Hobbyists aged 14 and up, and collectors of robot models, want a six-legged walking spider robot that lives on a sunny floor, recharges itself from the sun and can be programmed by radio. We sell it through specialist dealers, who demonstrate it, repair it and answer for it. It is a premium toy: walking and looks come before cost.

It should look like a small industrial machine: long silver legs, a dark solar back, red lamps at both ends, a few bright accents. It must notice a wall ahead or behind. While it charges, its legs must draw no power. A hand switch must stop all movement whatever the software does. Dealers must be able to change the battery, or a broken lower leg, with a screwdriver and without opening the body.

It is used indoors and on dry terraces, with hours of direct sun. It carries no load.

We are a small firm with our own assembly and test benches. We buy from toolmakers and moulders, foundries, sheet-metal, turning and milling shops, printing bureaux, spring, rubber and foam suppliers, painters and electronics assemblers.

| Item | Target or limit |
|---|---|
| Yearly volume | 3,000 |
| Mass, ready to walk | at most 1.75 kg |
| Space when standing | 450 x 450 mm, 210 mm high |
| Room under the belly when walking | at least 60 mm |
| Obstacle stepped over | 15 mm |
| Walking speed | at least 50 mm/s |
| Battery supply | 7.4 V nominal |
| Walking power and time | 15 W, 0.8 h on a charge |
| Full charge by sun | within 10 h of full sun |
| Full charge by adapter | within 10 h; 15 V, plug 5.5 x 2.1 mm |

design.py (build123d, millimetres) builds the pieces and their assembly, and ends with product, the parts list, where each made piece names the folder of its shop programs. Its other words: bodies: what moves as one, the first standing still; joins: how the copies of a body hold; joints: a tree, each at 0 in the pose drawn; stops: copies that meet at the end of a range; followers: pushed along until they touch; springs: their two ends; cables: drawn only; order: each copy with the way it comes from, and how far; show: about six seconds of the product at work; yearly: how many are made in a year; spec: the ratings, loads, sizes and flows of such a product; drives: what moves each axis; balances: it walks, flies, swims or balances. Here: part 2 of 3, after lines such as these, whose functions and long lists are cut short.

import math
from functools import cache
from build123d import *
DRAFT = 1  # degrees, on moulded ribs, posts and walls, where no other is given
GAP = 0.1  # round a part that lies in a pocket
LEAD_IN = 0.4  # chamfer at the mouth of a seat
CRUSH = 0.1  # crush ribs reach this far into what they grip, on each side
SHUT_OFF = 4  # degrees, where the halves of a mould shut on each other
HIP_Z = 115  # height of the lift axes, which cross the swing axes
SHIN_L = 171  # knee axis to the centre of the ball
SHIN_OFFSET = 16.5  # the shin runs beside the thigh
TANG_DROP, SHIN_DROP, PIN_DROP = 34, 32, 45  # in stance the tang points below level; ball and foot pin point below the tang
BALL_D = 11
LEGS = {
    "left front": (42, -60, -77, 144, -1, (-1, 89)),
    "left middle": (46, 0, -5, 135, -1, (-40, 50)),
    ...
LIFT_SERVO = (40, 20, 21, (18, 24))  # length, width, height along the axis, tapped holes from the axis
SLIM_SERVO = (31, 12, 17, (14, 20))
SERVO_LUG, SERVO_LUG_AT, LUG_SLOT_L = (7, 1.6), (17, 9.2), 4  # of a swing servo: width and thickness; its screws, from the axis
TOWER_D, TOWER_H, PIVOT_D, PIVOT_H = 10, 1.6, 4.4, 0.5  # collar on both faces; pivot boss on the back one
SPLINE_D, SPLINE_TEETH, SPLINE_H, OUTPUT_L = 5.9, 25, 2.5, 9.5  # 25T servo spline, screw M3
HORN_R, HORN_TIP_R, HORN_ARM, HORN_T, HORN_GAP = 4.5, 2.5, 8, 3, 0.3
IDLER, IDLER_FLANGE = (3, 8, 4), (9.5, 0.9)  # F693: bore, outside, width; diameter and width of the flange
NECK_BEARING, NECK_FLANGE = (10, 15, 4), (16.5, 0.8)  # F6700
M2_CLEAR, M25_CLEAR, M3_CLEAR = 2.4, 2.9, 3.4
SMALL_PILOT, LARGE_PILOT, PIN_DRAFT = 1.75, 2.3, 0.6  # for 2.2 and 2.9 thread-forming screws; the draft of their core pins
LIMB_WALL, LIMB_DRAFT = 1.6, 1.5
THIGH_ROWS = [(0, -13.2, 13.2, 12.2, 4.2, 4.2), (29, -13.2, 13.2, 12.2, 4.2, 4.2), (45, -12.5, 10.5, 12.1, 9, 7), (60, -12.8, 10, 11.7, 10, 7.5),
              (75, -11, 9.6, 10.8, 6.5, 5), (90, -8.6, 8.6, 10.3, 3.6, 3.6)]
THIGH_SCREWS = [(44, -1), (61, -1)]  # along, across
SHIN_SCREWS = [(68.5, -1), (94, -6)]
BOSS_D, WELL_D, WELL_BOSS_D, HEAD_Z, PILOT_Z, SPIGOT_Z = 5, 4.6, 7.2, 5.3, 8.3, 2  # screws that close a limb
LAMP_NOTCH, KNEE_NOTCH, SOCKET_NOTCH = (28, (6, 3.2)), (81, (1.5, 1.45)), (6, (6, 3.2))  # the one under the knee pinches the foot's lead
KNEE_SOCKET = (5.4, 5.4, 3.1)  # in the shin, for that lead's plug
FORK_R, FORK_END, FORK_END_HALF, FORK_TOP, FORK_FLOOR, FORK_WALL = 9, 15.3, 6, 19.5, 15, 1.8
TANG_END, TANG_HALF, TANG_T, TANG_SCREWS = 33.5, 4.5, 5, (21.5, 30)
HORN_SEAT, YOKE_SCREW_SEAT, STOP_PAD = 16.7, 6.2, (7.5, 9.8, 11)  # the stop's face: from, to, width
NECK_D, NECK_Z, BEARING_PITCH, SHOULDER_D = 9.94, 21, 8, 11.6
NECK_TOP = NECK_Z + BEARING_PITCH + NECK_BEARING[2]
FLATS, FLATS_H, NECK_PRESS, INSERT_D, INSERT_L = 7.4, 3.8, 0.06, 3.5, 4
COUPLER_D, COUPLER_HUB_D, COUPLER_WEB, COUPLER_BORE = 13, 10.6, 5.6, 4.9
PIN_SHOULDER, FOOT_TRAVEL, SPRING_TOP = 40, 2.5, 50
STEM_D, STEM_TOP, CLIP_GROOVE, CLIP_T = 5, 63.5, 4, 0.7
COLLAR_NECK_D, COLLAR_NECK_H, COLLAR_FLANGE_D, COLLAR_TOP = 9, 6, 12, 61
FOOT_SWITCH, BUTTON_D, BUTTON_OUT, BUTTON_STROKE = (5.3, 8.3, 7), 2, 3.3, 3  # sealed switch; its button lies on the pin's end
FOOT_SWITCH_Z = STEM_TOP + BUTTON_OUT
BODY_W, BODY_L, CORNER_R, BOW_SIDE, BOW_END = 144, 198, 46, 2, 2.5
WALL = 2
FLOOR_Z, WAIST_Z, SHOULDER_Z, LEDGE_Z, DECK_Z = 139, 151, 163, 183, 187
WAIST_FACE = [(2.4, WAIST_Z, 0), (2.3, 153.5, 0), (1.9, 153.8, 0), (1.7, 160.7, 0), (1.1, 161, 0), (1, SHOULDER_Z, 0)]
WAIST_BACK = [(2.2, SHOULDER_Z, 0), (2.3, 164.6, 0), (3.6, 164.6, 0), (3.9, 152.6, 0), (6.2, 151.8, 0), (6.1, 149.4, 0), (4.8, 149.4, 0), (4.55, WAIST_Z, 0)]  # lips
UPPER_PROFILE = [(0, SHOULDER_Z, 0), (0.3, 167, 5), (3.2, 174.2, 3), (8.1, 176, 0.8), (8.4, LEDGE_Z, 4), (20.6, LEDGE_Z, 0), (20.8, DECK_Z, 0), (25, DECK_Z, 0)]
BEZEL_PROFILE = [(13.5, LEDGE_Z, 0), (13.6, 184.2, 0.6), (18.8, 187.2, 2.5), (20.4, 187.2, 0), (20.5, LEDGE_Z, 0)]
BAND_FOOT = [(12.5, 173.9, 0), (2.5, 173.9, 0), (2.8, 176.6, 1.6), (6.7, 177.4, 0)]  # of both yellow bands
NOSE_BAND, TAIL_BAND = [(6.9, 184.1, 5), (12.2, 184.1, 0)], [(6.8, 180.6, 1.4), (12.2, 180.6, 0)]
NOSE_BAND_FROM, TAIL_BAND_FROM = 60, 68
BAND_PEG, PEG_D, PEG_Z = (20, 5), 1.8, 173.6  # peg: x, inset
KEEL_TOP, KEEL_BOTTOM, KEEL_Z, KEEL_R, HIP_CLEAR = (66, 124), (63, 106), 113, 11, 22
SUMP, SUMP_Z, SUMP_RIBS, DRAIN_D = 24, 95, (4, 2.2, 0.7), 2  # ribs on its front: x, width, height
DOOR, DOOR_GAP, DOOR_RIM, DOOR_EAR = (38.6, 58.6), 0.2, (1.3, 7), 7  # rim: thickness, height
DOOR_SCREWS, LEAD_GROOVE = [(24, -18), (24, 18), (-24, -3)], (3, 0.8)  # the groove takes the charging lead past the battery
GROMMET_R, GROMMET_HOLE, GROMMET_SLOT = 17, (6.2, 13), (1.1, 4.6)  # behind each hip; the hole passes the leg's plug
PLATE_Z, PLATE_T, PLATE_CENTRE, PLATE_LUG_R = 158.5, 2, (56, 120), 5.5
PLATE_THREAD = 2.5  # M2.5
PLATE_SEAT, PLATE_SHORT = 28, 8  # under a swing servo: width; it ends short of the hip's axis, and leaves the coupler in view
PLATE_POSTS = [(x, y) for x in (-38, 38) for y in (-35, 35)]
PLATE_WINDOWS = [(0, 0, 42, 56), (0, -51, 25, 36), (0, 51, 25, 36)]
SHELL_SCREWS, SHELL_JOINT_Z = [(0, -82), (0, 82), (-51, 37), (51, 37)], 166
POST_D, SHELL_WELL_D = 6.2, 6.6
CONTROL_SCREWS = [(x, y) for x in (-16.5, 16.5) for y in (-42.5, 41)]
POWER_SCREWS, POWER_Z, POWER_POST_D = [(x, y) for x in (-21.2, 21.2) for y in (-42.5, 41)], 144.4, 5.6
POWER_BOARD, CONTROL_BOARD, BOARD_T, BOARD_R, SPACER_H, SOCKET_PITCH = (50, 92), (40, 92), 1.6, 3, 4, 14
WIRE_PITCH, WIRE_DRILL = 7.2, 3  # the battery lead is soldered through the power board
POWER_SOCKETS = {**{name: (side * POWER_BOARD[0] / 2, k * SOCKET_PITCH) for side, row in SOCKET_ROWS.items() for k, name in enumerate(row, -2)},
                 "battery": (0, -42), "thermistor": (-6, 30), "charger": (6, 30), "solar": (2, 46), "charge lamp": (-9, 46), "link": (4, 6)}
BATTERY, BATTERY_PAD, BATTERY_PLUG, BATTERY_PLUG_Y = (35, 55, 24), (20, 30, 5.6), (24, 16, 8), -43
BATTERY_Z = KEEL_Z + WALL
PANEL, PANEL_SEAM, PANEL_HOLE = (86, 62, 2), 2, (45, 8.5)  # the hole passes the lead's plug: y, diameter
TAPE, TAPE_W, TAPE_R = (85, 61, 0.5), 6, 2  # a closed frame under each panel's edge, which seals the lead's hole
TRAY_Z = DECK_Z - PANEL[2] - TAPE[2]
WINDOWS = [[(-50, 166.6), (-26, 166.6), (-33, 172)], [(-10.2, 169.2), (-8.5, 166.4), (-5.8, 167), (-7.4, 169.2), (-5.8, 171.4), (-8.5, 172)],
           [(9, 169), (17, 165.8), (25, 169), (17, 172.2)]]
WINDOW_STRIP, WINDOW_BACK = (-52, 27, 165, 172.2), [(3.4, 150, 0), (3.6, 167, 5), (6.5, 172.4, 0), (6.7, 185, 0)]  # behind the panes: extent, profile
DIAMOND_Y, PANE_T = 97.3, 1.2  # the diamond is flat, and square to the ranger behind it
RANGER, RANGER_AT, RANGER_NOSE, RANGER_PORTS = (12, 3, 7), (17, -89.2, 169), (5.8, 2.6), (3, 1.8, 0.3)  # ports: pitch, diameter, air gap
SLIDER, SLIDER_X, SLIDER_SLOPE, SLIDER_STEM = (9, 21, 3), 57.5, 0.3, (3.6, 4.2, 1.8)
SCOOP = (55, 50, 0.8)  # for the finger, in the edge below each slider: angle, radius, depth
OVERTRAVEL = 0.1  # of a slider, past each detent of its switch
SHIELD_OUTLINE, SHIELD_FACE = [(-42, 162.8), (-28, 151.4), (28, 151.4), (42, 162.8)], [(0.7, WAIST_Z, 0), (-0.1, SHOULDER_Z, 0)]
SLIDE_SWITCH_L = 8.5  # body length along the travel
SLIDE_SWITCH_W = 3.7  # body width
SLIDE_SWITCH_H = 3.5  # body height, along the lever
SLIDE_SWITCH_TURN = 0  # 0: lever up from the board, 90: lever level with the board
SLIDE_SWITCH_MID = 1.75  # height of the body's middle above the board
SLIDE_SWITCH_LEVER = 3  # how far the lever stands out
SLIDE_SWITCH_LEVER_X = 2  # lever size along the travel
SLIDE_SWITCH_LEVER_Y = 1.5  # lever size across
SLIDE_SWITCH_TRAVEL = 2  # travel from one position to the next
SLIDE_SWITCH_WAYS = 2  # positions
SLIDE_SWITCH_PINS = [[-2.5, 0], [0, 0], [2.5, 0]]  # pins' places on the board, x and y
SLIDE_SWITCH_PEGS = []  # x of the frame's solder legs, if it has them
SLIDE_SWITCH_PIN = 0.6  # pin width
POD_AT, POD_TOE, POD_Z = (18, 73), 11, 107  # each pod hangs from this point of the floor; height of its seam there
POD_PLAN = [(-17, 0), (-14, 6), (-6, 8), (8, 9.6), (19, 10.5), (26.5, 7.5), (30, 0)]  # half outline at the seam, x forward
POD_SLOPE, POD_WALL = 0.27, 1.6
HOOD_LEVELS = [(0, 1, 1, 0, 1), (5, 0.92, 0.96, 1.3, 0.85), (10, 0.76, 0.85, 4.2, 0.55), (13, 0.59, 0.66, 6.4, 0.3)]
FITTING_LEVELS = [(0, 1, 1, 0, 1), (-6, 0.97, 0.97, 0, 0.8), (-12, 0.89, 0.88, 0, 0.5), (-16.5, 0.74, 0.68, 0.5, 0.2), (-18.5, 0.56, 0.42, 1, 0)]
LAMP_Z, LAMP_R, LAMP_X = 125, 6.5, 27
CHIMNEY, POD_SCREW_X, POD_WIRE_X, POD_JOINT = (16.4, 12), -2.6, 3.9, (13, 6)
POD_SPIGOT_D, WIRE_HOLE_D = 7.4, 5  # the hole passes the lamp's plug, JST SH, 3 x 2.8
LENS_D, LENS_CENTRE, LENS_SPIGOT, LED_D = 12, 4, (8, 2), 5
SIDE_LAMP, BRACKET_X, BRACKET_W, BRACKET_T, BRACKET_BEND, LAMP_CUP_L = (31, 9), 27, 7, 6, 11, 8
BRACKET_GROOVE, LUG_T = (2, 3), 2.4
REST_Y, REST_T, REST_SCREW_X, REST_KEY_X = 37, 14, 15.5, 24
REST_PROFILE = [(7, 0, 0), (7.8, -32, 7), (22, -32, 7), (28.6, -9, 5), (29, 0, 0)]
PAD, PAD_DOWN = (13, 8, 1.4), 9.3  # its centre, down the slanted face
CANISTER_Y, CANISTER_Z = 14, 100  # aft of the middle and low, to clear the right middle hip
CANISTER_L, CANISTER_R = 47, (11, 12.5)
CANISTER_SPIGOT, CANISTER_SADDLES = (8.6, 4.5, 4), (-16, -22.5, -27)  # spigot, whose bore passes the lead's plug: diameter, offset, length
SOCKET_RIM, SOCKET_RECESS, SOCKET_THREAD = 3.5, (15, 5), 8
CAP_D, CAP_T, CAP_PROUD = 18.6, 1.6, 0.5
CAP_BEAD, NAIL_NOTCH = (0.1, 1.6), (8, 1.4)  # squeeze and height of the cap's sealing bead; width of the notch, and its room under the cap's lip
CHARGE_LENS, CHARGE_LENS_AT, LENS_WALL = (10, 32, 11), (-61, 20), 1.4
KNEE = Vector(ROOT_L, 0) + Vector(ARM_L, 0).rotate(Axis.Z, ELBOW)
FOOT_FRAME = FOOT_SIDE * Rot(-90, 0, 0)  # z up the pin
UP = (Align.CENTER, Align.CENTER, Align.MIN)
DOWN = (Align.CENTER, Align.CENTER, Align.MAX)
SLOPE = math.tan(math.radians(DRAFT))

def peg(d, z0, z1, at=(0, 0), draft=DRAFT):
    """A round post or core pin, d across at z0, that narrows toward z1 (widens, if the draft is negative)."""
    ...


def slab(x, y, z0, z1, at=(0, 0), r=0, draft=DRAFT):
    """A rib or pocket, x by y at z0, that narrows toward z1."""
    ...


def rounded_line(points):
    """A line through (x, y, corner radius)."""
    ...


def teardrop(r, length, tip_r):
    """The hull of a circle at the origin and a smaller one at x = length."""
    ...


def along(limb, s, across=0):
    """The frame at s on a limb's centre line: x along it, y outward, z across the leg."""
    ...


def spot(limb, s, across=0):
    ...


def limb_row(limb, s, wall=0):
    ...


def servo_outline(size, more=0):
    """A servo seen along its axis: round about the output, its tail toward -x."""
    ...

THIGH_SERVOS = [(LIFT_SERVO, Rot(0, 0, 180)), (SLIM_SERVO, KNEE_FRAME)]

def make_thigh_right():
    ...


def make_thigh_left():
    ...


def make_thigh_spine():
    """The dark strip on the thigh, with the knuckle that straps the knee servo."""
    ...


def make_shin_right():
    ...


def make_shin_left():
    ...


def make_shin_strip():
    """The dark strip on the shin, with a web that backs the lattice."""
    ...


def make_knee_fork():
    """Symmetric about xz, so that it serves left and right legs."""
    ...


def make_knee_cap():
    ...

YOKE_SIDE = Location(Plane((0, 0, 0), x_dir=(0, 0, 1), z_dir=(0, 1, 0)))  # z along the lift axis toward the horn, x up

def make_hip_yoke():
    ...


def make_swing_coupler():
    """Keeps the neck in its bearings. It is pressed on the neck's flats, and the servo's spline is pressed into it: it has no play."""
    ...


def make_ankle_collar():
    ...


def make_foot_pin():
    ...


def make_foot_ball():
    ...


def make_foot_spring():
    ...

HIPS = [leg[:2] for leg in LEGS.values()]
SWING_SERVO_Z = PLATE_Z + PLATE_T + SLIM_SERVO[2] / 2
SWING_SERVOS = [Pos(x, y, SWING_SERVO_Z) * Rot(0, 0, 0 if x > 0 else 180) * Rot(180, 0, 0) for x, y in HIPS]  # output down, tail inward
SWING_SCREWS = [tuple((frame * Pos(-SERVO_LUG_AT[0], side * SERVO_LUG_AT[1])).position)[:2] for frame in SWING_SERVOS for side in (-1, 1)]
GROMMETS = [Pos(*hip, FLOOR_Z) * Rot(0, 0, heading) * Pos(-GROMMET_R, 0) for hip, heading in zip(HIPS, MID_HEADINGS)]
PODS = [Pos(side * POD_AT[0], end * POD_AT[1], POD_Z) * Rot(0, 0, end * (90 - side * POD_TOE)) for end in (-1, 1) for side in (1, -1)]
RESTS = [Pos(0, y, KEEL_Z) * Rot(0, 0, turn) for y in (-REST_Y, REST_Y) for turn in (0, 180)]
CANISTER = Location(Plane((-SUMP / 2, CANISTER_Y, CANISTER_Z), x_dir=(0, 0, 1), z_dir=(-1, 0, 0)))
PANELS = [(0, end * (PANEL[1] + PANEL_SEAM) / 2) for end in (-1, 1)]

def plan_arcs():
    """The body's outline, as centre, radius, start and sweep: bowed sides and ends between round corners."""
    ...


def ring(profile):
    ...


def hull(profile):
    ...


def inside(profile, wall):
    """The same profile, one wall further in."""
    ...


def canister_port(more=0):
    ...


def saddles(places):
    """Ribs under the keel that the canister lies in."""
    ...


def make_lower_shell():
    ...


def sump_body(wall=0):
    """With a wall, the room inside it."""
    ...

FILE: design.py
def make_battery_door():
    """A tray for the battery, flush with the keel's floor; it carries the sump and the canister. Its seam and ears are underneath."""
    (rim, height), (x, width, proud) = DOOR_RIM, SUMP_RIBS
    with BuildPart() as door:
        add(slab(*DOOR, KEEL_Z, KEEL_Z + height, r=4))
        add(slab(*[size - 2 * rim - 0.2 for size in DOOR], BATTERY_Z, KEEL_Z + height, r=4 - rim, draft=-DRAFT), mode=Mode.SUBTRACT)
        add([slab(2 * DOOR_EAR - 2, DOOR_EAR, KEEL_Z, KEEL_Z - WALL, (u - math.copysign(DOOR_EAR / 2 - 1, u), v), DOOR_EAR / 2 - 0.2, 3) for u, v in DOOR_SCREWS])
        add([sump_body(), saddles(CANISTER_SADDLES[:1])])
        add([slab(width, 2, KEEL_Z, CANISTER_Z + 0.5, (side * x, CANISTER_Y - SUMP / 2 + 1 - proud)) for side in (-1, 1)])
        add([sump_body(WALL), canister_port(), peg(DRAIN_D, SUMP_Z - 1, SUMP_Z + WALL + 1, (0, CANISTER_Y), 0)], mode=Mode.SUBTRACT)
        add(slab(LEAD_GROOVE[0], 16, BATTERY_Z - LEAD_GROOVE[1], KEEL_Z + height, (0, DOOR[1] / 2), draft=-DRAFT), mode=Mode.SUBTRACT)
        add([peg(M2_CLEAR, KEEL_Z, KEEL_Z - WALL, at, 0) for at in DOOR_SCREWS], mode=Mode.SUBTRACT)
    return door.part


def make_grommet():
    """It is slipped onto the harness from the side; its hole squeezes it shut, so that it grips."""
    w, length = GROMMET_HOLE
    with BuildPart() as grommet:
        add(slab(w + 2, length + 2, WALL, WALL + 1.2, r=1.8, draft=5))
        add(slab(w + 0.2, length + 0.2, 0, WALL, r=0.9, draft=0))
        add(slab(w + 1, length + 1, 0, -1.6, r=1.3, draft=20))
        with Locations((0, -GROMMET_SLOT[1] / 2)):
            Box(GROMMET_SLOT[0], length, 10, align=(Align.CENTER, Align.MIN, Align.CENTER), mode=Mode.SUBTRACT)
    return grommet.part


def make_waist_band():
    with BuildPart() as band:
        add(ring(WAIST_FACE + WAIST_BACK))
    return band.part


def make_side_shield():
    with BuildPart() as shield:
        with BuildSketch(Plane.YZ.offset(BODY_W / 4)) as outline:
            Polygon(*SHIELD_OUTLINE, align=None)
            fillet(outline.vertices().group_by(Axis.Y)[0], 20)
            fillet(outline.vertices().group_by(Axis.Y)[-1], 1)
        extrude(amount=BODY_W / 2, dir=(1, 0, 0))
        add(hull(SHIELD_FACE), mode=Mode.INTERSECT)
        add(hull([(inset - 0.05, z, r) for inset, z, r in WAIST_FACE]), mode=Mode.SUBTRACT)
    return shield.part


@cache
def upper_body(wall=0):
    """The upper shell's skin; with a wall, the room inside it."""
    profile = inside(UPPER_PROFILE, wall)
    if wall > 0:
        profile[0] = (profile[0][0] - 0.07, profile[0][1] - 1, 0)
    with BuildPart() as body:
        add(hull(profile))
        if wall > 0:  # the tray under the panels
            add(slab(PANEL[0] + 2 * wall + 0.6, 2 * PANEL[1] + PANEL_SEAM + 2 * wall + 0.6, DECK_Z, TRAY_Z - wall, r=wall), mode=Mode.SUBTRACT)
    return body.part


def window_prisms(more=0, outlines=WINDOWS):
    with BuildPart() as prisms:
        with BuildSketch(Plane.XZ.offset(BODY_L / 2 - 20)) as panes:
            for outline in outlines:
                add(Face(Wire.make_polygon(outline)))
            fillet(panes.vertices(), 0.8)
            if more:
                offset(amount=more)
        extrude(amount=25, dir=(0, -1, 0))
    return prisms.part


def band_pegs():
    centre, r, *_ = plan_arcs()[6]
    return [(x, centre.Y - math.sqrt((r - BAND_PEG[1]) ** 2 - x ** 2)) for x in (-BAND_PEG[0], BAND_PEG[0])]


def make_upper_shell():
    ceiling = LEDGE_Z - WALL
    with BuildPart() as shell:
        add(upper_body())
        add(upper_body(WALL), mode=Mode.SUBTRACT)
        add([slab(PANEL[0] + 0.4, PANEL[1] + 0.4, TRAY_Z, DECK_Z + 1, at, draft=-DRAFT) for at in PANELS], mode=Mode.SUBTRACT)
        add([peg(POST_D, SHELL_JOINT_Z, ceiling + 1, at, -DRAFT) for at in SHELL_SCREWS])
        for x in (-SLIDER_X, SLIDER_X):  # seats of the switches
            add([slab(SLIDE_SWITCH_W, 1.2, ceiling + 1, ceiling - SLIDE_SWITCH_H, (x, end * (SLIDE_SWITCH_L / 2 + 0.65))) for end in (-1, 1)])
            add(slab(SLIDER_STEM[0] + 0.4, SLIDER_STEM[1] + SLIDE_SWITCH_TRAVEL + 2 * OVERTRAVEL, ceiling - 1, LEDGE_Z + 1, (x, 0), draft=0), mode=Mode.SUBTRACT)
        add([peg(LARGE_PILOT, SHELL_JOINT_Z, ceiling - 1, at, PIN_DRAFT) for at in SHELL_SCREWS], mode=Mode.SUBTRACT)
        add([peg(PANEL_HOLE[1], ceiling, DECK_Z, (0, end * PANEL_HOLE[0]), 0) for end in (-1, 1)], mode=Mode.SUBTRACT)
        add([peg(PEG_D + 0.15, SHOULDER_Z + 7, LEDGE_Z, (x, end * y), 0) for x, y in band_pegs() for end in (-1, 1)], mode=Mode.SUBTRACT)
        angle, radius, depth = SCOOP
        inset, _, corner = UPPER_PROFILE[4]
        scoop = Vector(BODY_W / 2 - inset - corner, 0, LEDGE_Z - corner) + Vector(corner + radius - depth, 0, 0).rotate(Axis.Y, -angle)
        with Locations(scoop, (-scoop.X, 0, scoop.Z)):
            Sphere(radius, rotation=(90, 90, 0), mode=Mode.SUBTRACT)
        windows = window_prisms(GAP)
        add([windows, windows.mirror(Plane.XZ)], mode=Mode.SUBTRACT)
    return shell.part


def make_panel_tape():
    with BuildPart() as tape:
        with BuildSketch():
            RectangleRounded(*TAPE[:2], TAPE_R)
            RectangleRounded(TAPE[0] - 2 * TAPE_W, TAPE[1] - 2 * TAPE_W, TAPE_R, mode=Mode.SUBTRACT)
        extrude(amount=TAPE[2])
    return tape.part


def make_bezel():
    with BuildPart() as bezel:
        add(ring(BEZEL_PROFILE))
        add([slab(SLIDER[0] + 0.6, SLIDER[1] + SLIDE_SWITCH_TRAVEL + 1.2, LEDGE_Z - 1, DECK_Z + 1, (x, 0), draft=-DRAFT) for x in (-SLIDER_X, SLIDER_X)], mode=Mode.SUBTRACT)
    return bezel.part


def yellow_band(crest, start):
    with BuildPart() as band:
        add(ring(BAND_FOOT + crest))
        add(upper_body(-0.06), mode=Mode.SUBTRACT)
        split(bisect_by=Plane((0, -start, LEDGE_Z), z_dir=(0, -1, -0.2)))
        add([peg(PEG_D, PEG_Z, PEG_Z + 2.4, at, 0) for at in band_pegs()])
    return band.part


def make_nose_band():
    return yellow_band(NOSE_BAND, NOSE_BAND_FROM)


def make_tail_band():
    return yellow_band(TAIL_BAND, TAIL_BAND_FROM)


def ranger_pocket(more=0):
    """Brings the ranger's nose up to the pane."""
    width, height = (size + 2 * GAP + 2 * more for size in RANGER_NOSE)
    return Plane.XZ * slab(width, height, DIAMOND_Y - PANE_T + more, -RANGER_AT[1], (RANGER_AT[0], RANGER_AT[2]), height / 2 - GAP, -DRAFT)


def make_nose_window():
    x0, x1, z0, z1 = WINDOW_STRIP
    with BuildPart() as window:
        with Locations(((x0 + x1) / 2, -BODY_L / 2, (z0 + z1) / 2)):  # the strip that joins the panes
            Box(x1 - x0, 40, z1 - z0)
        add(upper_body(WALL + 0.06), mode=Mode.INTERSECT)
        with BuildPart():
            add(window_prisms(outlines=WINDOWS[:2]))
            add(upper_body(-0.2), mode=Mode.INTERSECT)
        with BuildSketch(Plane.XZ.offset(-RANGER_AT[1] + RANGER[1] / 2)) as diamond:
            add(Face(Wire.make_polygon(WINDOWS[2])))
            fillet(diamond.vertices(), 0.8)
        extrude(amount=DIAMOND_Y + RANGER_AT[1] - RANGER[1] / 2, dir=(0, -1, 0), taper=PIN_DRAFT)
        add([hull(WINDOW_BACK), ranger_pocket()], mode=Mode.SUBTRACT)
        with BuildPart():  # two ribs that carry the ranger
            add([Plane.XZ * slab(1.2, 3, RANGER[1] / 2 - RANGER_AT[1], BODY_L / 2, (RANGER_AT[0] + x, RANGER_AT[2]), draft=-2) for x in (-5, 5)])
            add(hull(inside(WINDOW_BACK, -0.6)), mode=Mode.INTERSECT)
    return window.part


def make_tail_window():
    with BuildPart() as window:
        add(cached(make_nose_window))
        mirror(about=Plane.XZ, mode=Mode.REPLACE)
    return window.part


def make_slider():
    with BuildPart() as slider:
        add(slab(*SLIDER[:2], 0, SLIDER[2] + 1, r=1.5, draft=5))
        face = Plane((0, 0, SLIDER[2] - 0.4), x_dir=(1, 0, -SLIDER_SLOPE), z_dir=(SLIDER_SLOPE, 0, 1))  # it falls outward, like the bezel
        split(bisect_by=face, keep=Keep.BOTTOM)
        add([face * slab(SLIDER[0] - 4, 1.4, 0.5, -0.4, (0, y), draft=20) for y in range(-6, 7, 3)], mode=Mode.SUBTRACT)
        Box(*SLIDER_STEM, align=DOWN)
        floor = SLIDE_SWITCH_LEVER - WALL
        with Locations((0, 0, floor)):  # a socket with four crush ribs
            Box(SLIDE_SWITCH_LEVER_Y + GAP, SLIDE_SWITCH_LEVER_X + GAP, SLIDE_SWITCH_LEVER, align=DOWN, mode=Mode.SUBTRACT)
        x, y = (size / 2 + 0.3 - CRUSH for size in (SLIDE_SWITCH_LEVER_Y, SLIDE_SWITCH_LEVER_X))
        add([peg(0.6, floor, LEAD_IN - SLIDER_STEM[2], at, 0.6) for at in ((x, 0), (-x, 0), (0, y), (0, -y))])
    return slider.part


def make_chassis_plate():
    """Carries the six swing servos and the control board, which are screwed on from above."""
    with BuildPart() as plate:
        with BuildSketch() as outline:
            Rectangle(*PLATE_CENTRE)
            for x, y in HIPS:
                with Locations((math.copysign(abs(x) / 2 - PLATE_SHORT, x), y)):
                    RectangleRounded(abs(x), PLATE_SEAT, 4)
            for x, y in PLATE_POSTS:
                with Locations((x / 2, y)):
                    SlotCenterToCenter(abs(x), 2 * PLATE_LUG_R)
            fillet([v for v in outline.vertices() if abs(abs(v.X) - PLATE_CENTRE[0] / 2) < 1e-3], 1.5)
            for x, y, *size in PLATE_WINDOWS:
                with Locations((x, y)):
                    RectangleRounded(*size, 4, mode=Mode.SUBTRACT)
            for points, d in ((PLATE_POSTS, M3_CLEAR), (SWING_SCREWS + CONTROL_SCREWS, PLATE_THREAD)):
                with Locations(*points):
                    Circle(d / 2, mode=Mode.SUBTRACT)
        extrude(amount=PLATE_T)
    return plate.part


def circuit_board(size, screws, wires=()):
    with BuildPart() as board:
        with BuildSketch():
            RectangleRounded(*size, BOARD_R)
            for at, d in [(at, 2.7) for at in screws] + [(at, WIRE_DRILL) for at in wires]:
                with Locations(at):
                    Circle(d / 2, mode=Mode.SUBTRACT)
        extrude(amount=BOARD_T)
    return board.part


def make_power_board():
    x, y = POWER_SOCKETS["battery"]
    return circuit_board(POWER_BOARD, POWER_SCREWS, [(x + side * WIRE_PITCH / 2, y) for side in (-1, 1)])


def make_control_board():
    return circuit_board(CONTROL_BOARD, CONTROL_SCREWS)


# ---- Lamps and belly fittings
POD_SEAM = Plane((0, 0, 0), x_dir=(1, 0, -POD_SLOPE), z_dir=(POD_SLOPE, 0, 1))
LAMP_FACE = Location(Plane((LAMP_X, 0, LAMP_Z - POD_Z), x_dir=(0, 1, 0), z_dir=(1, 0, 0)))


def pod_dome(levels, wall=0):
    """Half a pod from its slanted seam; with a wall, the room inside it."""
    half_l, half_w, centre = (POD_PLAN[-1][0] - POD_PLAN[0][0]) / 2, max(y for _, y in POD_PLAN), (POD_PLAN[-1][0] + POD_PLAN[0][0]) / 2
    way, sections = math.copysign(1, levels[-1][0]), []
    for k, (rise, length, width, shift, share) in enumerate(levels):
        z = rise - way * wall * ((k / (len(levels) - 1)) ** 2 if k else 0.5)
        plan = [(centre + shift + (x - centre) * (length - wall / half_l), y * (width - wall / half_w)) for x, y in POD_PLAN + [(x, -y) for x, y in POD_PLAN[-2:0:-1]]]
        sections.append(Wire([Edge.make_spline([Vector(x, y, z - POD_SLOPE * share * x) for x, y in plan], periodic=True, parameters=list(range(len(plan) + 1)))]))
    return Solid.make_loft(sections)


def hood_body(wall=0):
    """Dome, lamp barrel and chimney of a pod; with a wall, the room inside them."""
    r, z = LAMP_R - wall, LAMP_Z - POD_Z
    with BuildPart() as body:
        with BuildSketch(Plane.YZ.offset(POD_SCREW_X + 4)):
            with Locations(Location((0, -12), 90)):
                add(teardrop(r + 0.35, z + 12, r))
        extrude(amount=LAMP_X - POD_SCREW_X - 4, dir=(1, 0, 0))
        if wall:
            split(bisect_by=Plane((LAMP_X - wall, 0, z), z_dir=(-1, 0, -SLOPE)))
        add(slab(CHIMNEY[0] - 2 * wall, CHIMNEY[1] - 2 * wall, FLOOR_Z - POD_Z - wall, -8, r=CHIMNEY[1] / 2 - wall - 0.2, draft=-0.7))
        split(bisect_by=POD_SEAM.offset(-0.3 if wall else 1))
        add(pod_dome(HOOD_LEVELS, wall))
    return body.part


def make_lamp_pod():
    top = FLOOR_Z - POD_Z
    with BuildPart() as pod:
        add(hood_body())
        add(hood_body(POD_WALL), mode=Mode.SUBTRACT)
        add([peg(BOSS_D, top - 8.5, top - 1, (POD_SCREW_X, 0), -DRAFT), peg(POD_SPIGOT_D, top - 1, top + WALL, (POD_WIRE_X, 0)),
             peg(BOSS_D, POD_JOINT[1], LAMP_Z - POD_Z + LAMP_R - 1, (POD_JOINT[0], 0), -0.6)])
        add([peg(SMALL_PILOT, top, top - 9, (POD_SCREW_X, 0), PIN_DRAFT), peg(WIRE_HOLE_D, top - 3, top + 3, (POD_WIRE_X, 0), 0),
             peg(SMALL_PILOT, POD_JOINT[1], POD_JOINT[1] + 15, (POD_JOINT[0], 0), PIN_DRAFT), LAMP_FACE * peg(LENS_SPIGOT[0] + 0.06, -3, 1, draft=0)], mode=Mode.SUBTRACT)
    return pod.part


def fitting_well(more=0):
    return peg(WELL_D + 2 * more, POD_JOINT[1] - WALL + more, FITTING_LEVELS[-1][0] - 1, (POD_JOINT[0], 0), -0.6)


def make_pod_fitting():
    with BuildPart() as fitting:
        add(pod_dome(FITTING_LEVELS))
        add(pod_dome(FITTING_LEVELS, POD_WALL), mode=Mode.SUBTRACT)
        add(peg(WELL_BOSS_D, POD_JOINT[1], FITTING_LEVELS[-1][0] + 1, (POD_JOINT[0], 0), -0.6))
        add([fitting_well(), peg(M2_CLEAR, 0, POD_JOINT[1], (POD_JOINT[0], 0), 0)], mode=Mode.SUBTRACT)
    return fitting.part


def make_red_lens():
    with BuildPart() as lens:
        with Locations((0, 0, LENS_CENTRE)):
            Sphere(LENS_D / 2)
        split(bisect_by=Plane.XY)
        Cylinder(LENS_SPIGOT[0] / 2, LENS_SPIGOT[1], align=DOWN)
        add(peg(LED_D + 0.25, -LENS_SPIGOT[1], 7, draft=0.6), mode=Mode.SUBTRACT)
    return lens.part


def bracket_outline(width):
    """The U that runs under a thigh from lamp to lamp."""
    x, y = SIDE_LAMP[0], THIGH_ROWS[0][1] - BRACKET_W / 2 - 0.05
    with BuildSketch() as band:
        for grow, mode in ((width / 2, Mode.ADD), (-width / 2, Mode.SUBTRACT)):
            with Locations((0, y - grow)):
                RectangleRounded(2 * (x + grow), 80, BRACKET_BEND + grow, align=(Align.CENTER, Align.MIN), mode=mode)
        split(bisect_by=Plane.XZ.offset(-SIDE_LAMP[1]))
    return band.sketch


LUG_X, LUG_SCREW_Z = THIGH_ROWS[0][3] + LUG_T, LIFT_SERVO[3][1] - BRACKET_X  # outer face of a lug; its screw, the lift servo's own


def bracket_notch(more=0):
    """Lets the lamps' leads from the thigh into the groove."""
    return slab(LAMP_NOTCH[1][0] + 2 * more, 5, -1, BRACKET_GROOVE[1] - 0.1 + more, (0, THIGH_ROWS[0][1] - 1), draft=SHUT_OFF)


def make_side_lamp_bracket():
    lamps = [(side * SIDE_LAMP[0], SIDE_LAMP[1]) for side in (-1, 1)]
    with BuildPart() as bracket:
        extrude(bracket_outline(BRACKET_W), BRACKET_T, (0, 0, 1), taper=DRAFT)
        fillet(bracket.edges().group_by(Axis.Z)[-1], 2.2)
        add([peg(LENS_D, 0, BRACKET_T + 0.5, at) for at in lamps])
        with BuildPart():  # two slotted lugs
            add([slab(LUG_T, 18.4, 0, z, (side * (LUG_X - LUG_T / 2), -5.2), draft=PIN_DRAFT) for side in (-1, 1) for z in (BRACKET_T - 2.3, LUG_SCREW_Z - 3.5)])
            with BuildSketch(Plane.YZ), Locations((0, LUG_SCREW_Z - 3)):
                SlotCenterToCenter(6, M2_CLEAR, rotation=90)
            extrude(amount=LUG_X + 1, both=True, mode=Mode.SUBTRACT)
        extrude(bracket_outline(BRACKET_GROOVE[0]), BRACKET_GROOVE[1], (0, 0, 1), taper=DRAFT, mode=Mode.SUBTRACT)  # for the leads
        add([peg(LENS_SPIGOT[0] + 0.25, 0, BRACKET_T + 0.5, at, 0.7) for at in lamps] + [bracket_notch()], mode=Mode.SUBTRACT)
    return bracket.part


def make_lamp_cup():
    with BuildPart() as cup:
        add(peg(LENS_D, 0, LAMP_CUP_L, draft=8))
        fillet(cup.edges().group_by(Axis.Z)[-1], 3.5)
        add(peg(LENS_SPIGOT[0] + 0.1, 0, -1.2, draft=0))
        add(peg(LENS_SPIGOT[0] - 2, -1.2, LAMP_CUP_L - 2), mode=Mode.SUBTRACT)
    return cup.part


def rest_body(wall=0):
    profile = inside(REST_PROFILE, -wall)
    if wall:
        profile[0], profile[-1] = (profile[0][0], 1, 0), (profile[-1][0], 1, 0)
    with BuildPart() as body:
        with BuildSketch(Plane.XZ):
            with BuildLine():
                add(rounded_line([*profile, profile[0]]))
            make_face()
        extrude(amount=REST_T, both=True)
        add(slab(80, REST_T - 2 * wall, 2, -40), mode=Mode.INTERSECT)
        fillet([e for e in body.edges() if abs(e.center().Y) > 3 and e.center().Z < -1], 2.4 - wall)
    return body.part


def rest_well(more=0):
    return peg(WELL_D + 2 * more, more - WALL, REST_PROFILE[1][1] - 1, (REST_SCREW_X, 0), -0.6)


def make_belly_rest():
    with BuildPart() as rest:
        add(rest_body())
        add(rest_body(POD_WALL), mode=Mode.SUBTRACT)
        add(peg(WELL_BOSS_D - 0.4, 0, REST_PROFILE[1][1] + 1.2, (REST_SCREW_X, 0), -0.6))
        add([rest_well(), peg(M2_CLEAR, -3, 1, (REST_SCREW_X, 0), 0)], mode=Mode.SUBTRACT)
    return rest.part


def pad_frame():
    low, high = (Vector(x, 0, z) for x, z, _ in REST_PROFILE[2:4])
    down = (low - high).normalized()
    return Location(Plane(high + down * PAD_DOWN, x_dir=down, z_dir=down.cross(Vector(0, 1, 0))))


def make_orange_pad():
    with BuildPart() as pad:
        add(slab(*PAD[:2], 0, PAD[2], r=3.5, draft=10))
        fillet(pad.edges().group_by(Axis.Z)[-1], 0.8)
    return pad.part


def make_canister():
    d, offset_x, length = CANISTER_SPIGOT
    with BuildPart() as canister:
        Cone(*CANISTER_R, CANISTER_L, align=UP)
        fillet(canister.edges().group_by(Axis.Z)[0], 2)
        add(peg(d, 1, -length, (offset_x, 0), 0))
        with Locations((0, 0, WALL)):
            Cone(CANISTER_R[0] - WALL + 0.06, CANISTER_R[1] - WALL, CANISTER_L - WALL, align=UP, mode=Mode.SUBTRACT)
        add(peg(d - 3, WALL, -length, (offset_x, 0)), mode=Mode.SUBTRACT)
    return canister.part


def make_socket_plate():
    d, depth = SOCKET_RECESS
    with BuildPart() as plate:
        add(peg(2 * CANISTER_R[1] + 1, 0, SOCKET_RIM, draft=3))
        fillet(plate.edges().group_by(Axis.Z)[-1], 1.8)
        add(peg(2 * (CANISTER_R[1] - WALL) - 0.08, 0, SOCKET_RIM - depth - WALL, draft=2))
        add([peg(d, SOCKET_RIM, SOCKET_RIM - depth, draft=DRAFT), peg(SOCKET_THREAD + 0.2, SOCKET_RIM, -6, draft=0)], mode=Mode.SUBTRACT)
        seat = SOCKET_RIM + CAP_PROUD - CAP_T
        add([peg(CAP_D + 0.4, seat, SOCKET_RIM, draft=-3), slab(NAIL_NOTCH[0], 8, seat - NAIL_NOTCH[1], SOCKET_RIM + 1, (0, d / 2 + 2), draft=-3)], mode=Mode.SUBTRACT)
    return plate.part


def make_socket_cap():
    """A bead on its skirt seals in the recess. A fingernail under its lip, in the notch that points aft, peels it out."""
    (d, depth), (squeeze, bead) = SOCKET_RECESS, CAP_BEAD
    top, floor, r = SOCKET_RIM + CAP_PROUD, SOCKET_RIM - depth + 0.2, d / 2 - 0.15
    crest = d / 2 - (depth - bead / 2) * SLOPE + squeeze
    with BuildPart() as cap:
        with BuildSketch(Plane.XZ):
            Polygon((0, top), (0, top - 2.2), (r - 1.6, top - 2.2), (r - 1.4, floor), (r - 0.2, floor), (crest, floor + bead / 3), (crest, floor + 2 * bead / 3),
                    (r, floor + bead), (r, top - CAP_T), (CAP_D / 2, top - CAP_T), (CAP_D / 2, top), align=None)
        revolve()
        fillet(cap.edges().group_by(Axis.Z)[-1].filter_by(GeomType.CIRCLE), 0.5)
    return cap.part


def charge_lens_body(wall=0):
    w, length, h = CHARGE_LENS
    with BuildPart() as body:
        add(slab(w - 2 * wall, length - 2 * wall, 0, wall - h, r=w / 2 - 0.2 - wall, draft=2))
        fillet(body.edges().group_by(Axis.Z)[0], 4 - wall)
    return body.part


def make_charge_lens():
    with BuildPart() as lens:
        add(charge_lens_body())
        add(charge_lens_body(LENS_WALL), mode=Mode.SUBTRACT)
    return lens.part


@cache
def cached(make, *sizes):
    return make(*sizes)


# ---- Bought parts
def spline_outline(more=0):
    """25T servo spline."""
    return Face(Wire.make_polygon([Vector(SPLINE_D / 2 + more - 0.25 * (k % 2), 0).rotate(Axis.Z, 180 * k / SPLINE_TEETH) for k in range(2 * SPLINE_TEETH)]))

def make_servo_case(size):
    """About the middle of its output axis; the output is at +z."""
    face, tail = size[2] / 2, size[1] / 2 - size[0]
    with BuildPart() as case:
        extrude(servo_outline(size), face, (0, 0, 1), both=True)
        fillet(case.edges().group_by(Axis.Z)[0] + case.edges().group_by(Axis.Z)[-1], 0.9)
        Cylinder(TOWER_D / 2, 2 * (face + TOWER_H))
        add(peg(PIVOT_D + 0.4, -face - TOWER_H, -face - TOWER_H - PIVOT_H, draft=30))
        holes = [peg(SPLINE_D + 0.1, face + TOWER_H, face + TOWER_H + SPLINE_H - OUTPUT_L, draft=0), peg(3, -face - 3, 3 - face, draft=0)]
        add(holes + [peg(2, side * face, side * (face - 4.5), (-x, 0), 0) for x in size[3] for side in (1, -1)], mode=Mode.SUBTRACT)
        with Locations((tail, 0)):  # keyed sockets of the bus
            Box(5, 7.6, 5.4, mode=Mode.SUBTRACT)
    return case.part


def make_swing_servo_case():
    """The slim servo with side lugs; their slots let it centre on its coupler before the screws are tightened."""
    (width, thickness), (x, y) = SERVO_LUG, SERVO_LUG_AT
    with BuildPart() as case:
        add(make_servo_case(SLIM_SERVO))
        with BuildSketch(Plane.XY.offset(SLIM_SERVO[2] / 2)), Locations((-x, 0)):
            RectangleRounded(width, 2 * y + width - 1, 2)
            Rectangle(width, SLIM_SERVO[1] - 3, mode=Mode.SUBTRACT)
            with Locations((0, -y), (0, y)):
                SlotOverall(LUG_SLOT_L, M25_CLEAR, mode=Mode.SUBTRACT)
        extrude(amount=-thickness)
    return case.part


def servo_threads(size):
    face = size[2] / 2
    return [{"male": False, "d": 3, "pitch": 0.5, "from": [0, 0, -face - TOWER_H - PIVOT_H], "to": [0, 0, 3 - face]},
            *[{"male": False, "d": 2, "pitch": 0.4, "from": [-x, 0, side * face], "to": [-x, 0, side * (face - 4.5)]} for x in size[3] for side in (1, -1)]]


def make_servo_output():
    """z = 0 is the face of the case's collar."""
    with BuildPart() as output:
        Cylinder(SPLINE_D / 2, OUTPUT_L - SPLINE_H, align=DOWN)
        extrude(spline_outline(), SPLINE_H, (0, 0, 1))
        add(peg(3, SPLINE_H, SPLINE_H - 8.5, draft=0), mode=Mode.SUBTRACT)
    return output.part


def make_servo_horn():
    with BuildPart() as horn:
        extrude(teardrop(HORN_R, HORN_ARM, HORN_TIP_R), HORN_T, (0, 0, 1))
        extrude(spline_outline(0.02), SPLINE_H - HORN_GAP, (0, 0, 1), mode=Mode.SUBTRACT)
        Hole(1.6)
    return horn.part


def make_inner_ring(size):
    with BuildPart() as race:
        Cylinder(size[0] / 2 + 0.8, size[2], align=UP)
        Hole(size[0] / 2)
    return race.part


def make_outer_ring(size, flange):
    with BuildPart() as race:
        Cylinder(size[1] / 2, size[2], align=UP)
        Cylinder(flange[0] / 2, flange[1], align=UP)
        Hole(size[0] / 2 + 0.85)
        add([peg(size[1] - 1.6, z, z + way * 0.3, draft=0) for z, way in ((0, 1), (size[2], -1))], mode=Mode.SUBTRACT)  # the shields lie back
    return race.part


def make_screw(d, length, head_d, head_h, crown, tip, socket=None):
    """A pan or button head screw, with a cross recess or a hexagon socket."""
    with BuildPart() as screw:
        with BuildSketch(Plane.XZ):
            with BuildLine():
                Polyline((crown / 2, head_h), (0, head_h), (0, -length), (tip[0] / 2, -length), (d / 2, tip[1] - length), (d / 2, 0), (head_d / 2, 0), (head_d / 2, head_h * (0.15 if socket else 0.5)))
                RadiusArc((crown / 2, head_h), (head_d / 2, head_h * (0.15 if socket else 0.5)), head_d / 2)
            make_face()
        revolve()
        with BuildSketch(Plane.XY.offset(head_h)):
            if socket:
                RegularPolygon(socket / 2, 6, major_radius=False)
            else:
                with PolarLocations(0, 2, angular_range=180):
                    Rectangle(crown * 0.85, d / 4)
        extrude(amount=-0.65 * head_h, mode=Mode.SUBTRACT)
    return screw.part


def make_cap_screw(d, length, head_d, socket):
    with BuildPart() as screw:
        Cylinder(head_d / 2, d, align=UP)
        Cylinder(d / 2, length, align=DOWN)
        chamfer(screw.edges().group_by(Axis.Z)[0], 0.12 * d)
        chamfer(screw.edges().group_by(Axis.Z)[-1], 0.08 * d)
        with BuildSketch(Plane.XY.offset(d)):
            RegularPolygon(socket / 2, 6, major_radius=False)
        extrude(amount=-0.55 * d, mode=Mode.SUBTRACT)
    return screw.part


def make_countersunk_screw(d, length):
    with BuildPart() as screw:
        with BuildSketch(Plane.XZ):
            Polygon((0, 0), (0, -length), (0.4 * d, -length), (d / 2, 0.1 * d - length), (d / 2, -0.62 * d), (1.12 * d, 0), align=None)
        revolve()
        with BuildSketch():
            RegularPolygon(d / 3, 6, major_radius=False)
        extrude(amount=-0.4 * d, mode=Mode.SUBTRACT)
    return screw.part


def make_sleeve(outside, bore, length, flats=False):
    """An insert, spacer or nut, from z = 0."""
    with BuildPart() as sleeve:
        with BuildSketch():
            RegularPolygon(outside / 2, 6, major_radius=False) if flats else Circle(outside / 2)
            Circle(bore / 2, mode=Mode.SUBTRACT)
        extrude(amount=length)
    return sleeve.part


def make_e_clip():
    with BuildPart() as clip:
        with BuildSketch():
            Circle(4.5)
            Circle(CLIP_GROOVE / 2, mode=Mode.SUBTRACT)
            Polygon((0, 1.7), (5, 2.2), (5, -2.2), (0, -1.7), align=None, mode=Mode.SUBTRACT)
        extrude(amount=CLIP_T)
    return clip.part


def make_foot_switch():
    with BuildPart() as switch:
        Box(*FOOT_SWITCH, align=UP)
        Cylinder(BUTTON_D / 2 + 0.05, BUTTON_STROKE + 1.2, align=UP, mode=Mode.SUBTRACT)
    return switch.part


def make_foot_switch_button():
    with BuildPart() as button:
        Cylinder(BUTTON_D / 2, BUTTON_OUT + 1.2, align=UP)
        fillet(button.edges().group_by(Axis.Z)[0], 0.5)
    return button.part


def make_knee_socket():
    with BuildPart() as socket:
        Box(*KNEE_SOCKET)
        with Locations((0, -KNEE_SOCKET[1] / 2)):
            Box(4.3, 7, 2.2, mode=Mode.SUBTRACT)
    return socket.part


def make_ranger():
    """It looks toward -y. A land between the emitter's and the receiver's port lies on the pane, and stops its echo."""
    (pitch, d, air), reach = RANGER_PORTS, DIAMOND_Y - PANE_T + RANGER_AT[1]
    with BuildPart() as ranger:
        Box(*RANGER)
        with BuildSketch(Plane.XZ):
            SlotOverall(*RANGER_NOSE)
        extrude(amount=reach)
        with BuildSketch(Plane.XZ.offset(reach)), GridLocations(pitch, 0, 2, 1):
            Circle(d / 2)
        extrude(amount=-air, mode=Mode.SUBTRACT)
    return ranger.part


def make_block(size, r):
    """A battery, plug, panel or pad, standing on z = 0."""
    with BuildPart() as block:
        Box(*size, align=UP)
        fillet(block.edges().filter_by(Axis.Z), r)
    return block.part


def make_led(d, height):
    with BuildPart() as led:
        Cylinder(d / 2, height - d / 2, align=UP)
        with Locations((0, 0, height - d / 2)):
            Sphere(d / 2)
        Cylinder(d / 2 + 0.4, 1, align=UP)
        with Locations((-1.25, 0), (1.25, 0)):
            Box(0.5, 0.5, 4, align=DOWN)
    return led.part


def make_slide_switch_body():
    run = SLIDE_SWITCH_TRAVEL * (SLIDE_SWITCH_WAYS - 1)
    with BuildPart() as body:
        with Locations(Location((0, 0, SLIDE_SWITCH_MID), (SLIDE_SWITCH_TURN, 0, 0))):
            Box(SLIDE_SWITCH_L - 0.4, SLIDE_SWITCH_W - 0.4, SLIDE_SWITCH_H)  # base
            with Locations((0, 0, 0.4)):
                Box(SLIDE_SWITCH_L, SLIDE_SWITCH_W, SLIDE_SWITCH_H - 0.8)  # steel frame folded round it
            with Locations((0, 0, SLIDE_SWITCH_H / 2)):
                Box(SLIDE_SWITCH_LEVER_X + run + 0.2, SLIDE_SWITCH_LEVER_Y + 0.2, 2, mode=Mode.SUBTRACT)
        with Locations(*[(x, y, -1.2) for x, y in SLIDE_SWITCH_PINS]):
            Box(SLIDE_SWITCH_PIN, 0.4, 4)
        for x in SLIDE_SWITCH_PEGS:
            with Locations((x, 0, -1)):
                Box(0.3, 1.1, 4)
    return body.part


def make_slide_switch_lever():
    with BuildPart() as lever:  # drawn at the -x end of its travel
        with Locations(Location((-SLIDE_SWITCH_TRAVEL * (SLIDE_SWITCH_WAYS - 1) / 2, 0, SLIDE_SWITCH_MID), (SLIDE_SWITCH_TURN, 0, 0))):
            with Locations((0, 0, SLIDE_SWITCH_H / 2 - 0.95)):
                Box(SLIDE_SWITCH_LEVER_X, SLIDE_SWITCH_LEVER_Y, SLIDE_SWITCH_LEVER + 0.95, align=(Align.CENTER, Align.CENTER, Align.MIN))
    return lever.part


def make_charging_socket():
    with BuildPart() as socket:
        add([peg(10, 0, 2, draft=0), peg(SOCKET_THREAD, 0, -8, draft=0), peg(6.5, -8, -13, draft=0)])
        add(peg(5.6, 2, -7.5, draft=0), mode=Mode.SUBTRACT)
        add(peg(2, -8, 0, draft=0))
    return socket.part


# ---- Where everything stands
def leg_angles(reach, raised=0):
    """Lift and knee for a foot that stands this far from its hip's axis, and this high above the floor."""
    foot = Vector(reach, BALL_D / 2 + raised - HIP_Z)
    rise = math.atan2(foot.Y, foot.X) + math.acos((KNEE.length ** 2 + foot.length ** 2 - SHIN_L ** 2) / (2 * KNEE.length * foot.length))
    lift = math.degrees(rise - math.atan2(KNEE.Y, KNEE.X))
    shin = foot - KNEE.rotate(Axis.Z, lift)
    return lift, math.degrees(math.atan2(shin.Y, shin.X)) + SHIN_DROP + TANG_DROP - lift


@cache
def leg(name):
    """The frames of one leg, whose lift and knee follow from its reach, and their angles from the stance."""
    x, y, heading, reach, side, _ = LEGS[name]
    lift, bend = leg_angles(reach)
    hand = Rot(0 if side > 0 else 180, 0, 0)
    at = {"lift": lift, "bend": bend, "hip": Pos(x, y, HIP_Z) * Rot(0, 0, heading)}
    at["yoke"] = at["hip"] * Rot(0, 0, 180 if side > 0 else 0)
    at["thigh"] = at["hip"] * Rot(90, 0, 0) * Rot(0, 0, lift)
    at["knee"] = at["thigh"] * Pos(KNEE) * Rot(0, 0, bend - TANG_DROP)
    at["fork"] = at["knee"] * hand
    at["shin"] = at["knee"] * Pos(0, 0, side * SHIN_OFFSET)
    at["foot"] = at["shin"] * FOOT_FRAME
    at["lift servo"], at["knee servo"] = (at["thigh"] * frame * hand for _, frame in THIGH_SERVOS)
    at["swing axis"] = Pos(x, y, SWING_SERVO_Z) * Rot(0, 0, heading) * Rot(180, 0, 0)
    at["lift axis"] = at["yoke"] * YOKE_SIDE
    return at


def each(frame, place=Location()):
    return [leg(name)[frame] * place for name in LEGS]


def on_axes(z):
    """One place on every servo axis, z above the collar on its output side: swing, lift, knee."""
    axes = (("swing axis", SLIM_SERVO), ("lift axis", LIFT_SERVO), ("fork", SLIM_SERVO))
    return [place for frame, size in axes for place in each(frame, Pos(0, 0, size[2] / 2 + TOWER_H + z))]


FLIP = Rot(180, 0, 0)
IDLERS = [place for frame, size in (("lift axis", LIFT_SERVO), ("fork", SLIM_SERVO)) for place in each(frame, Pos(0, 0, -size[2] / 2 - TOWER_H - PIVOT_H - IDLER[2]))]
NECK_BEARINGS = each("hip", Pos(0, 0, NECK_Z)) + each("hip", Pos(0, 0, NECK_TOP) * FLIP)
HORN_SCREWS = each("lift axis", Pos(0, 0, HORN_SEAT)) + each("fork", Pos(0, 0, FORK_FLOOR))
LIMB_SCREWS = ([place for at in THIGH_SCREWS for place in each("thigh", Pos(*spot("thigh", *at), HEAD_Z))]
               + [place for at in [(x, 0) for x in TANG_SCREWS] + [spot("shin", *at) for at in SHIN_SCREWS] for place in each("shin", Pos(*at, HEAD_Z))])
# by leg, face and joint; on the left middle lift servo, the lamp bracket's longer screws take their place
SERVO_SCREWS = {(name, face, joint): leg(name)["thigh"] * frame * turn * Pos(-size[3][1], 0, size[2] / 2 + LIMB_WALL)
                for name in LEGS for face, turn in (("right", Location()), ("left", FLIP)) for joint, (size, frame) in zip(("lift", "knee"), THIGH_SERVOS)
                if (name, joint) != ("left middle", "lift")}
BRACKET = leg("left middle")["thigh"] * Location(Plane((BRACKET_X, 0, 0), x_dir=(0, 0, -1), z_dir=(1, 0, 0)))
BRACKET_SCREWS = [BRACKET * Pos(side * LUG_X, 0, LUG_SCREW_Z) * Rot(0, side * 90, 0) for side in (-1, 1)]
SIDE_LAMPS = [BRACKET * Pos(side * SIDE_LAMP[0], SIDE_LAMP[1]) for side in (-1, 1)]
LAMPS = [pod * LAMP_FACE for pod in PODS] + [lamp * Pos(0, 0, BRACKET_T + 0.5) for lamp in SIDE_LAMPS]
LEDS = [lamp * Pos(0, 0, -LENS_SPIGOT[1] - 1) for lamp in LAMPS]
SWITCHES = [Pos(x, 0, LEDGE_Z - WALL - SLIDE_SWITCH_H) * Rot(0, 0, 90) for x in (-SLIDER_X, SLIDER_X)]
SOCKET = CANISTER * Pos(0, 0, CANISTER_L)
SOCKET_FLOOR = SOCKET_RIM - SOCKET_RECESS[1]
CONTROL_Z = PLATE_Z + PLATE_T + SPACER_H
KNEE_SOCKET_AT = along("shin", SOCKET_NOTCH[0], limb_row("shin", SOCKET_NOTCH[0])[0] + 0.6)

if __name__ == "__main__":
    output, red_led = make_servo_output(), make_led(LED_D, 8.6)
    button_screw = make_screw(3, 8, 5.7, 1.65, 2.6, (2.3, 0.36), socket=2)
    long_screw, short_screw, large_screw = make_screw(2.2, 13, 4.2, 1.8, 2.8, (0.4, 1.76)), make_screw(2.2, 9.5, 4.2, 1.8, 2.8, (0.4, 1.76)), make_screw(2.9, 9.5, 5.5, 2.4, 3.6, (0.6, 2.3))

    def copies(piece, places):
        return [place * piece for place in places]

    assembly = Compound(children=[
        make_lower_shell(),  # Lower shell-1
        make_waist_band(),  # Waist band-1
        make_side_shield(),  # Side shield-1
        make_upper_shell(),  # Upper shell-1
        make_bezel(),  # Bezel-1
        make_nose_band(),  # Nose band-1
        Rot(0, 0, 180) * make_tail_band(),  # Tail band-1
        Location() * cached(make_nose_window),  # Nose window-1
        make_tail_window(),  # Tail window-1
        *copies(make_ranger(), [Pos(RANGER_AT[0], end * RANGER_AT[1], RANGER_AT[2]) * Rot(0, 0, 180 * (end < 0)) for end in (1, -1)]),  # Ranger
        *copies(make_block(PANEL, 0.5), [Pos(*at, DECK_Z - PANEL[2]) for at in PANELS]),  # Solar panel
        *copies(make_panel_tape(), [Pos(*at, TRAY_Z) for at in PANELS]),  # Panel tape
        *copies(make_slider(), [Pos(x, -SLIDE_SWITCH_TRAVEL / 2, LEDGE_Z) * Rot(0, 0, 180 * (x < 0)) for x in (-SLIDER_X, SLIDER_X)]),  # Slider
        *copies(make_slide_switch_body(), SWITCHES),  # Slide switch body
        *copies(make_slide_switch_lever(), SWITCHES),  # Slide switch lever
        *copies(large_screw, [Pos(*at, SHELL_JOINT_Z - WALL) * FLIP for at in SHELL_SCREWS] + [Pos(*at, PLATE_Z + PLATE_T) for at in PLATE_POSTS]),  # Shell screw
        Pos(0, 0, PLATE_Z) * make_chassis_plate(),  # Chassis plate-1
        make_battery_door(),  # Battery door-1
        Pos(0, 0, BATTERY_Z) * make_block(BATTERY, 3),  # Battery-1
        Pos(0, BATTERY_PLUG_Y, BATTERY_Z) * make_block(BATTERY_PLUG, 1),  # Battery plug-1
        Pos(0, 0, POWER_Z - BATTERY_PAD[2]) * make_block(BATTERY_PAD, 0.5),  # Battery pad-1
        *copies(make_grommet(), GROMMETS),  # Grommet
        Pos(0, 0, POWER_Z) * make_power_board(),  # Power board-1
        Pos(0, 0, CONTROL_Z) * make_control_board(),  # Control board-1
        *copies(make_sleeve(5, 2.7, SPACER_H), [Pos(*at, PLATE_Z + PLATE_T) for at in CONTROL_SCREWS]),  # Spacer
        *copies(make_screw(2.5, 8, 5, 2.1, 3, (1.9, 0.3)), [Pos(*at, CONTROL_Z + BOARD_T) for at in CONTROL_SCREWS]),  # Control board screw, nylon patch
        *copies(short_screw, [Pos(*at, POWER_Z + BOARD_T) for at in POWER_SCREWS]),  # Power board screw
        *copies(make_lamp_pod(), PODS),  # Lamp pod
        *copies(make_pod_fitting(), PODS),  # Pod fitting
        *copies(make_red_lens(), LAMPS),  # Red lens
        *copies(red_led, LEDS[:4]),  # Red LED
        *copies(red_led, LEDS[4:]),  # Side LED
        BRACKET * make_side_lamp_bracket(),  # Side lamp bracket-1
        *copies(make_screw(2, 8, 4, 1.6, 2.4, (1.5, 0.24)), BRACKET_SCREWS),  # Bracket screw, nylon patch
        *copies(make_lamp_cup(), [lamp * FLIP for lamp in SIDE_LAMPS]),  # Lamp cup
        *copies(make_belly_rest(), RESTS),  # Belly rest
        *copies(make_orange_pad(), [rest * pad_frame() for rest in RESTS]),  # Orange pad
        *copies(short_screw, [pod * Pos(POD_JOINT[0], 0, POD_JOINT[1] - WALL) * FLIP for pod in PODS] + [pod * Pos(POD_SCREW_X, 0, FLOOR_Z + WALL - POD_Z) for pod in PODS]),  # Fitting screw
        *copies(short_screw, [rest * Pos(REST_SCREW_X, 0, -WALL) * FLIP for rest in RESTS] + [Pos(*at, KEEL_Z - WALL) * FLIP for at in DOOR_SCREWS]),  # Fitting screw
        CANISTER * make_canister(),  # Canister-1
        SOCKET * make_socket_plate(),  # Socket plate-1
        SOCKET * make_socket_cap(),  # Socket cap-1
        SOCKET * Pos(0, 0, SOCKET_FLOOR) * make_charging_socket(),  # Charging socket-1
        SOCKET * Pos(0, 0, SOCKET_FLOOR - WALL - 4) * make_sleeve(13, SOCKET_THREAD, 4, flats=True),  # Socket nut-1
        Pos(*CHARGE_LENS_AT, FLOOR_Z) * make_charge_lens(),  # Charge lens-1
        Pos(*CHARGE_LENS_AT, FLOOR_Z + WALL + 1) * FLIP * make_led(3, 5.2),  # Charge LED-1
        *copies(make_swing_servo_case(), SWING_SERVOS),  # Swing servo case
        *copies(output, on_axes(0)[:6]),  # Swing servo output
        *copies(make_servo_case(LIFT_SERVO), each("lift servo")),  # Lift servo case
        *copies(output, on_axes(0)[6:12]),  # Lift servo output
        *copies(make_servo_case(SLIM_SERVO), each("knee servo")),  # Knee servo case
        *copies(output, on_axes(0)[12:]),  # Knee servo output
        *copies(make_servo_horn(), on_axes(HORN_GAP)[6:]),  # Servo horn
        *copies(button_screw, HORN_SCREWS),  # Horn screw, nylon patch
        *copies(make_screw(2.5, 4, 5, 2.1, 3, (1.9, 0.3)), [Pos(*at, PLATE_Z + PLATE_T + SERVO_LUG[1]) for at in SWING_SCREWS]),  # Swing servo screw, nylon patch
        *copies(make_countersunk_screw(2, 5), SERVO_SCREWS.values()),  # Thigh servo screw, nylon patch
        *copies(make_inner_ring(NECK_BEARING), NECK_BEARINGS),  # Neck bearing inner ring
        *copies(make_outer_ring(NECK_BEARING, NECK_FLANGE), NECK_BEARINGS),  # Neck bearing outer ring
        *copies(make_inner_ring(IDLER), IDLERS),  # Idler bearing inner ring
        *copies(make_outer_ring(IDLER, IDLER_FLANGE), IDLERS),  # Idler bearing outer ring
        *copies(button_screw, [place * FLIP for place in IDLERS]),  # Idler screw, nylon patch
        *copies(make_hip_yoke(), each("yoke")),  # Hip yoke
        *copies(make_sleeve(INSERT_D, 2.5, -INSERT_L), each("hip", Pos(0, 0, NECK_TOP + FLATS_H))),  # Neck insert
        *copies(make_swing_coupler(), each("hip", Pos(0, 0, NECK_TOP))),  # Swing coupler
        *copies(make_cap_screw(2.5, 6, 4.5, 2), each("hip", Pos(0, 0, NECK_TOP + COUPLER_WEB))),  # Coupler screw, nylon patch
        *copies(make_thigh_right(), each("thigh")),  # Thigh right half
        *copies(make_thigh_left(), each("thigh")),  # Thigh left half
        *copies(make_thigh_spine(), each("thigh")),  # Thigh spine
        *copies(make_knee_fork(), each("fork")),  # Knee fork
        *copies(make_knee_cap(), each("fork", Pos(0, 0, FORK_TOP))),  # Knee cap
        *copies(make_shin_right(), each("shin")),  # Shin right half
        *copies(make_shin_left(), each("shin")),  # Shin left half
        *copies(make_shin_strip(), each("shin")),  # Shin strip
        *copies(long_screw, LIMB_SCREWS),  # Limb screw
        *copies(make_foot_switch(), each("foot", Pos(0, 0, FOOT_SWITCH_Z))),  # Foot switch
        *copies(make_foot_switch_button(), each("foot", Pos(0, 0, STEM_TOP))),  # Foot switch button
        *copies(make_knee_socket(), each("shin", KNEE_SOCKET_AT)),  # Knee socket
        *copies(make_ankle_collar(), each("foot")),  # Ankle collar
        *copies(make_foot_spring(), each("foot", Pos(0, 0, PIN_SHOULDER))),  # Foot spring
        *copies(make_foot_pin(), each("foot")),  # Foot pin
        *copies(make_e_clip(), each("foot", Pos(0, 0, COLLAR_TOP))),  # Foot clip
        *copies(make_foot_ball(), each("foot")),  # Foot ball
    ])


# ---- The product
BLACK, DARK, SILVER, YELLOW, ORANGE = "#1c1c1e plastic", "#303033 plastic", "#c3c4c8 paint", "#f7b80c plastic", "#e08a2a rubber"
SLIM = "serial bus servo 31 x 12 x 17, 7.4 V, coreless motor, steel gears 300:1, potentiometer, 0.9 N m at 0.9 A"
LUGGED = SLIM.replace("17,", "17 with side lugs,")
FOOT_SENSOR = "sealed long-stroke micro switch IP67, 8.3 x 5.3 x 7, stroke 3, 1 N, wired"
STRONG = "serial bus servo low-profile standard 40 x 20 x 21, 7.4 V, coreless motor, steel gears 300:1, potentiometer, 2.2 N m at 2.1 A"
OUTPUT_THREAD = [{"male": False, "d": 3, "pitch": 0.5, "from": [0, 0, SPLINE_H], "to": [0, 0, SPLINE_H - 8.5]}]
# Screws that go into metal in a joint are locked by a patch; liquid thread lock would crack the shells.
HORN_SCREW, IDLER_SCREW, COUPLER_SCREW, SWING_SCREW, THIGH_SCREW, BRACKET_SCREW, CONTROL_SCREW = (
    f"{place} screw, nylon patch" for place in ("Horn", "Idler", "Coupler", "Swing servo", "Thigh servo", "Bracket", "Control board"))
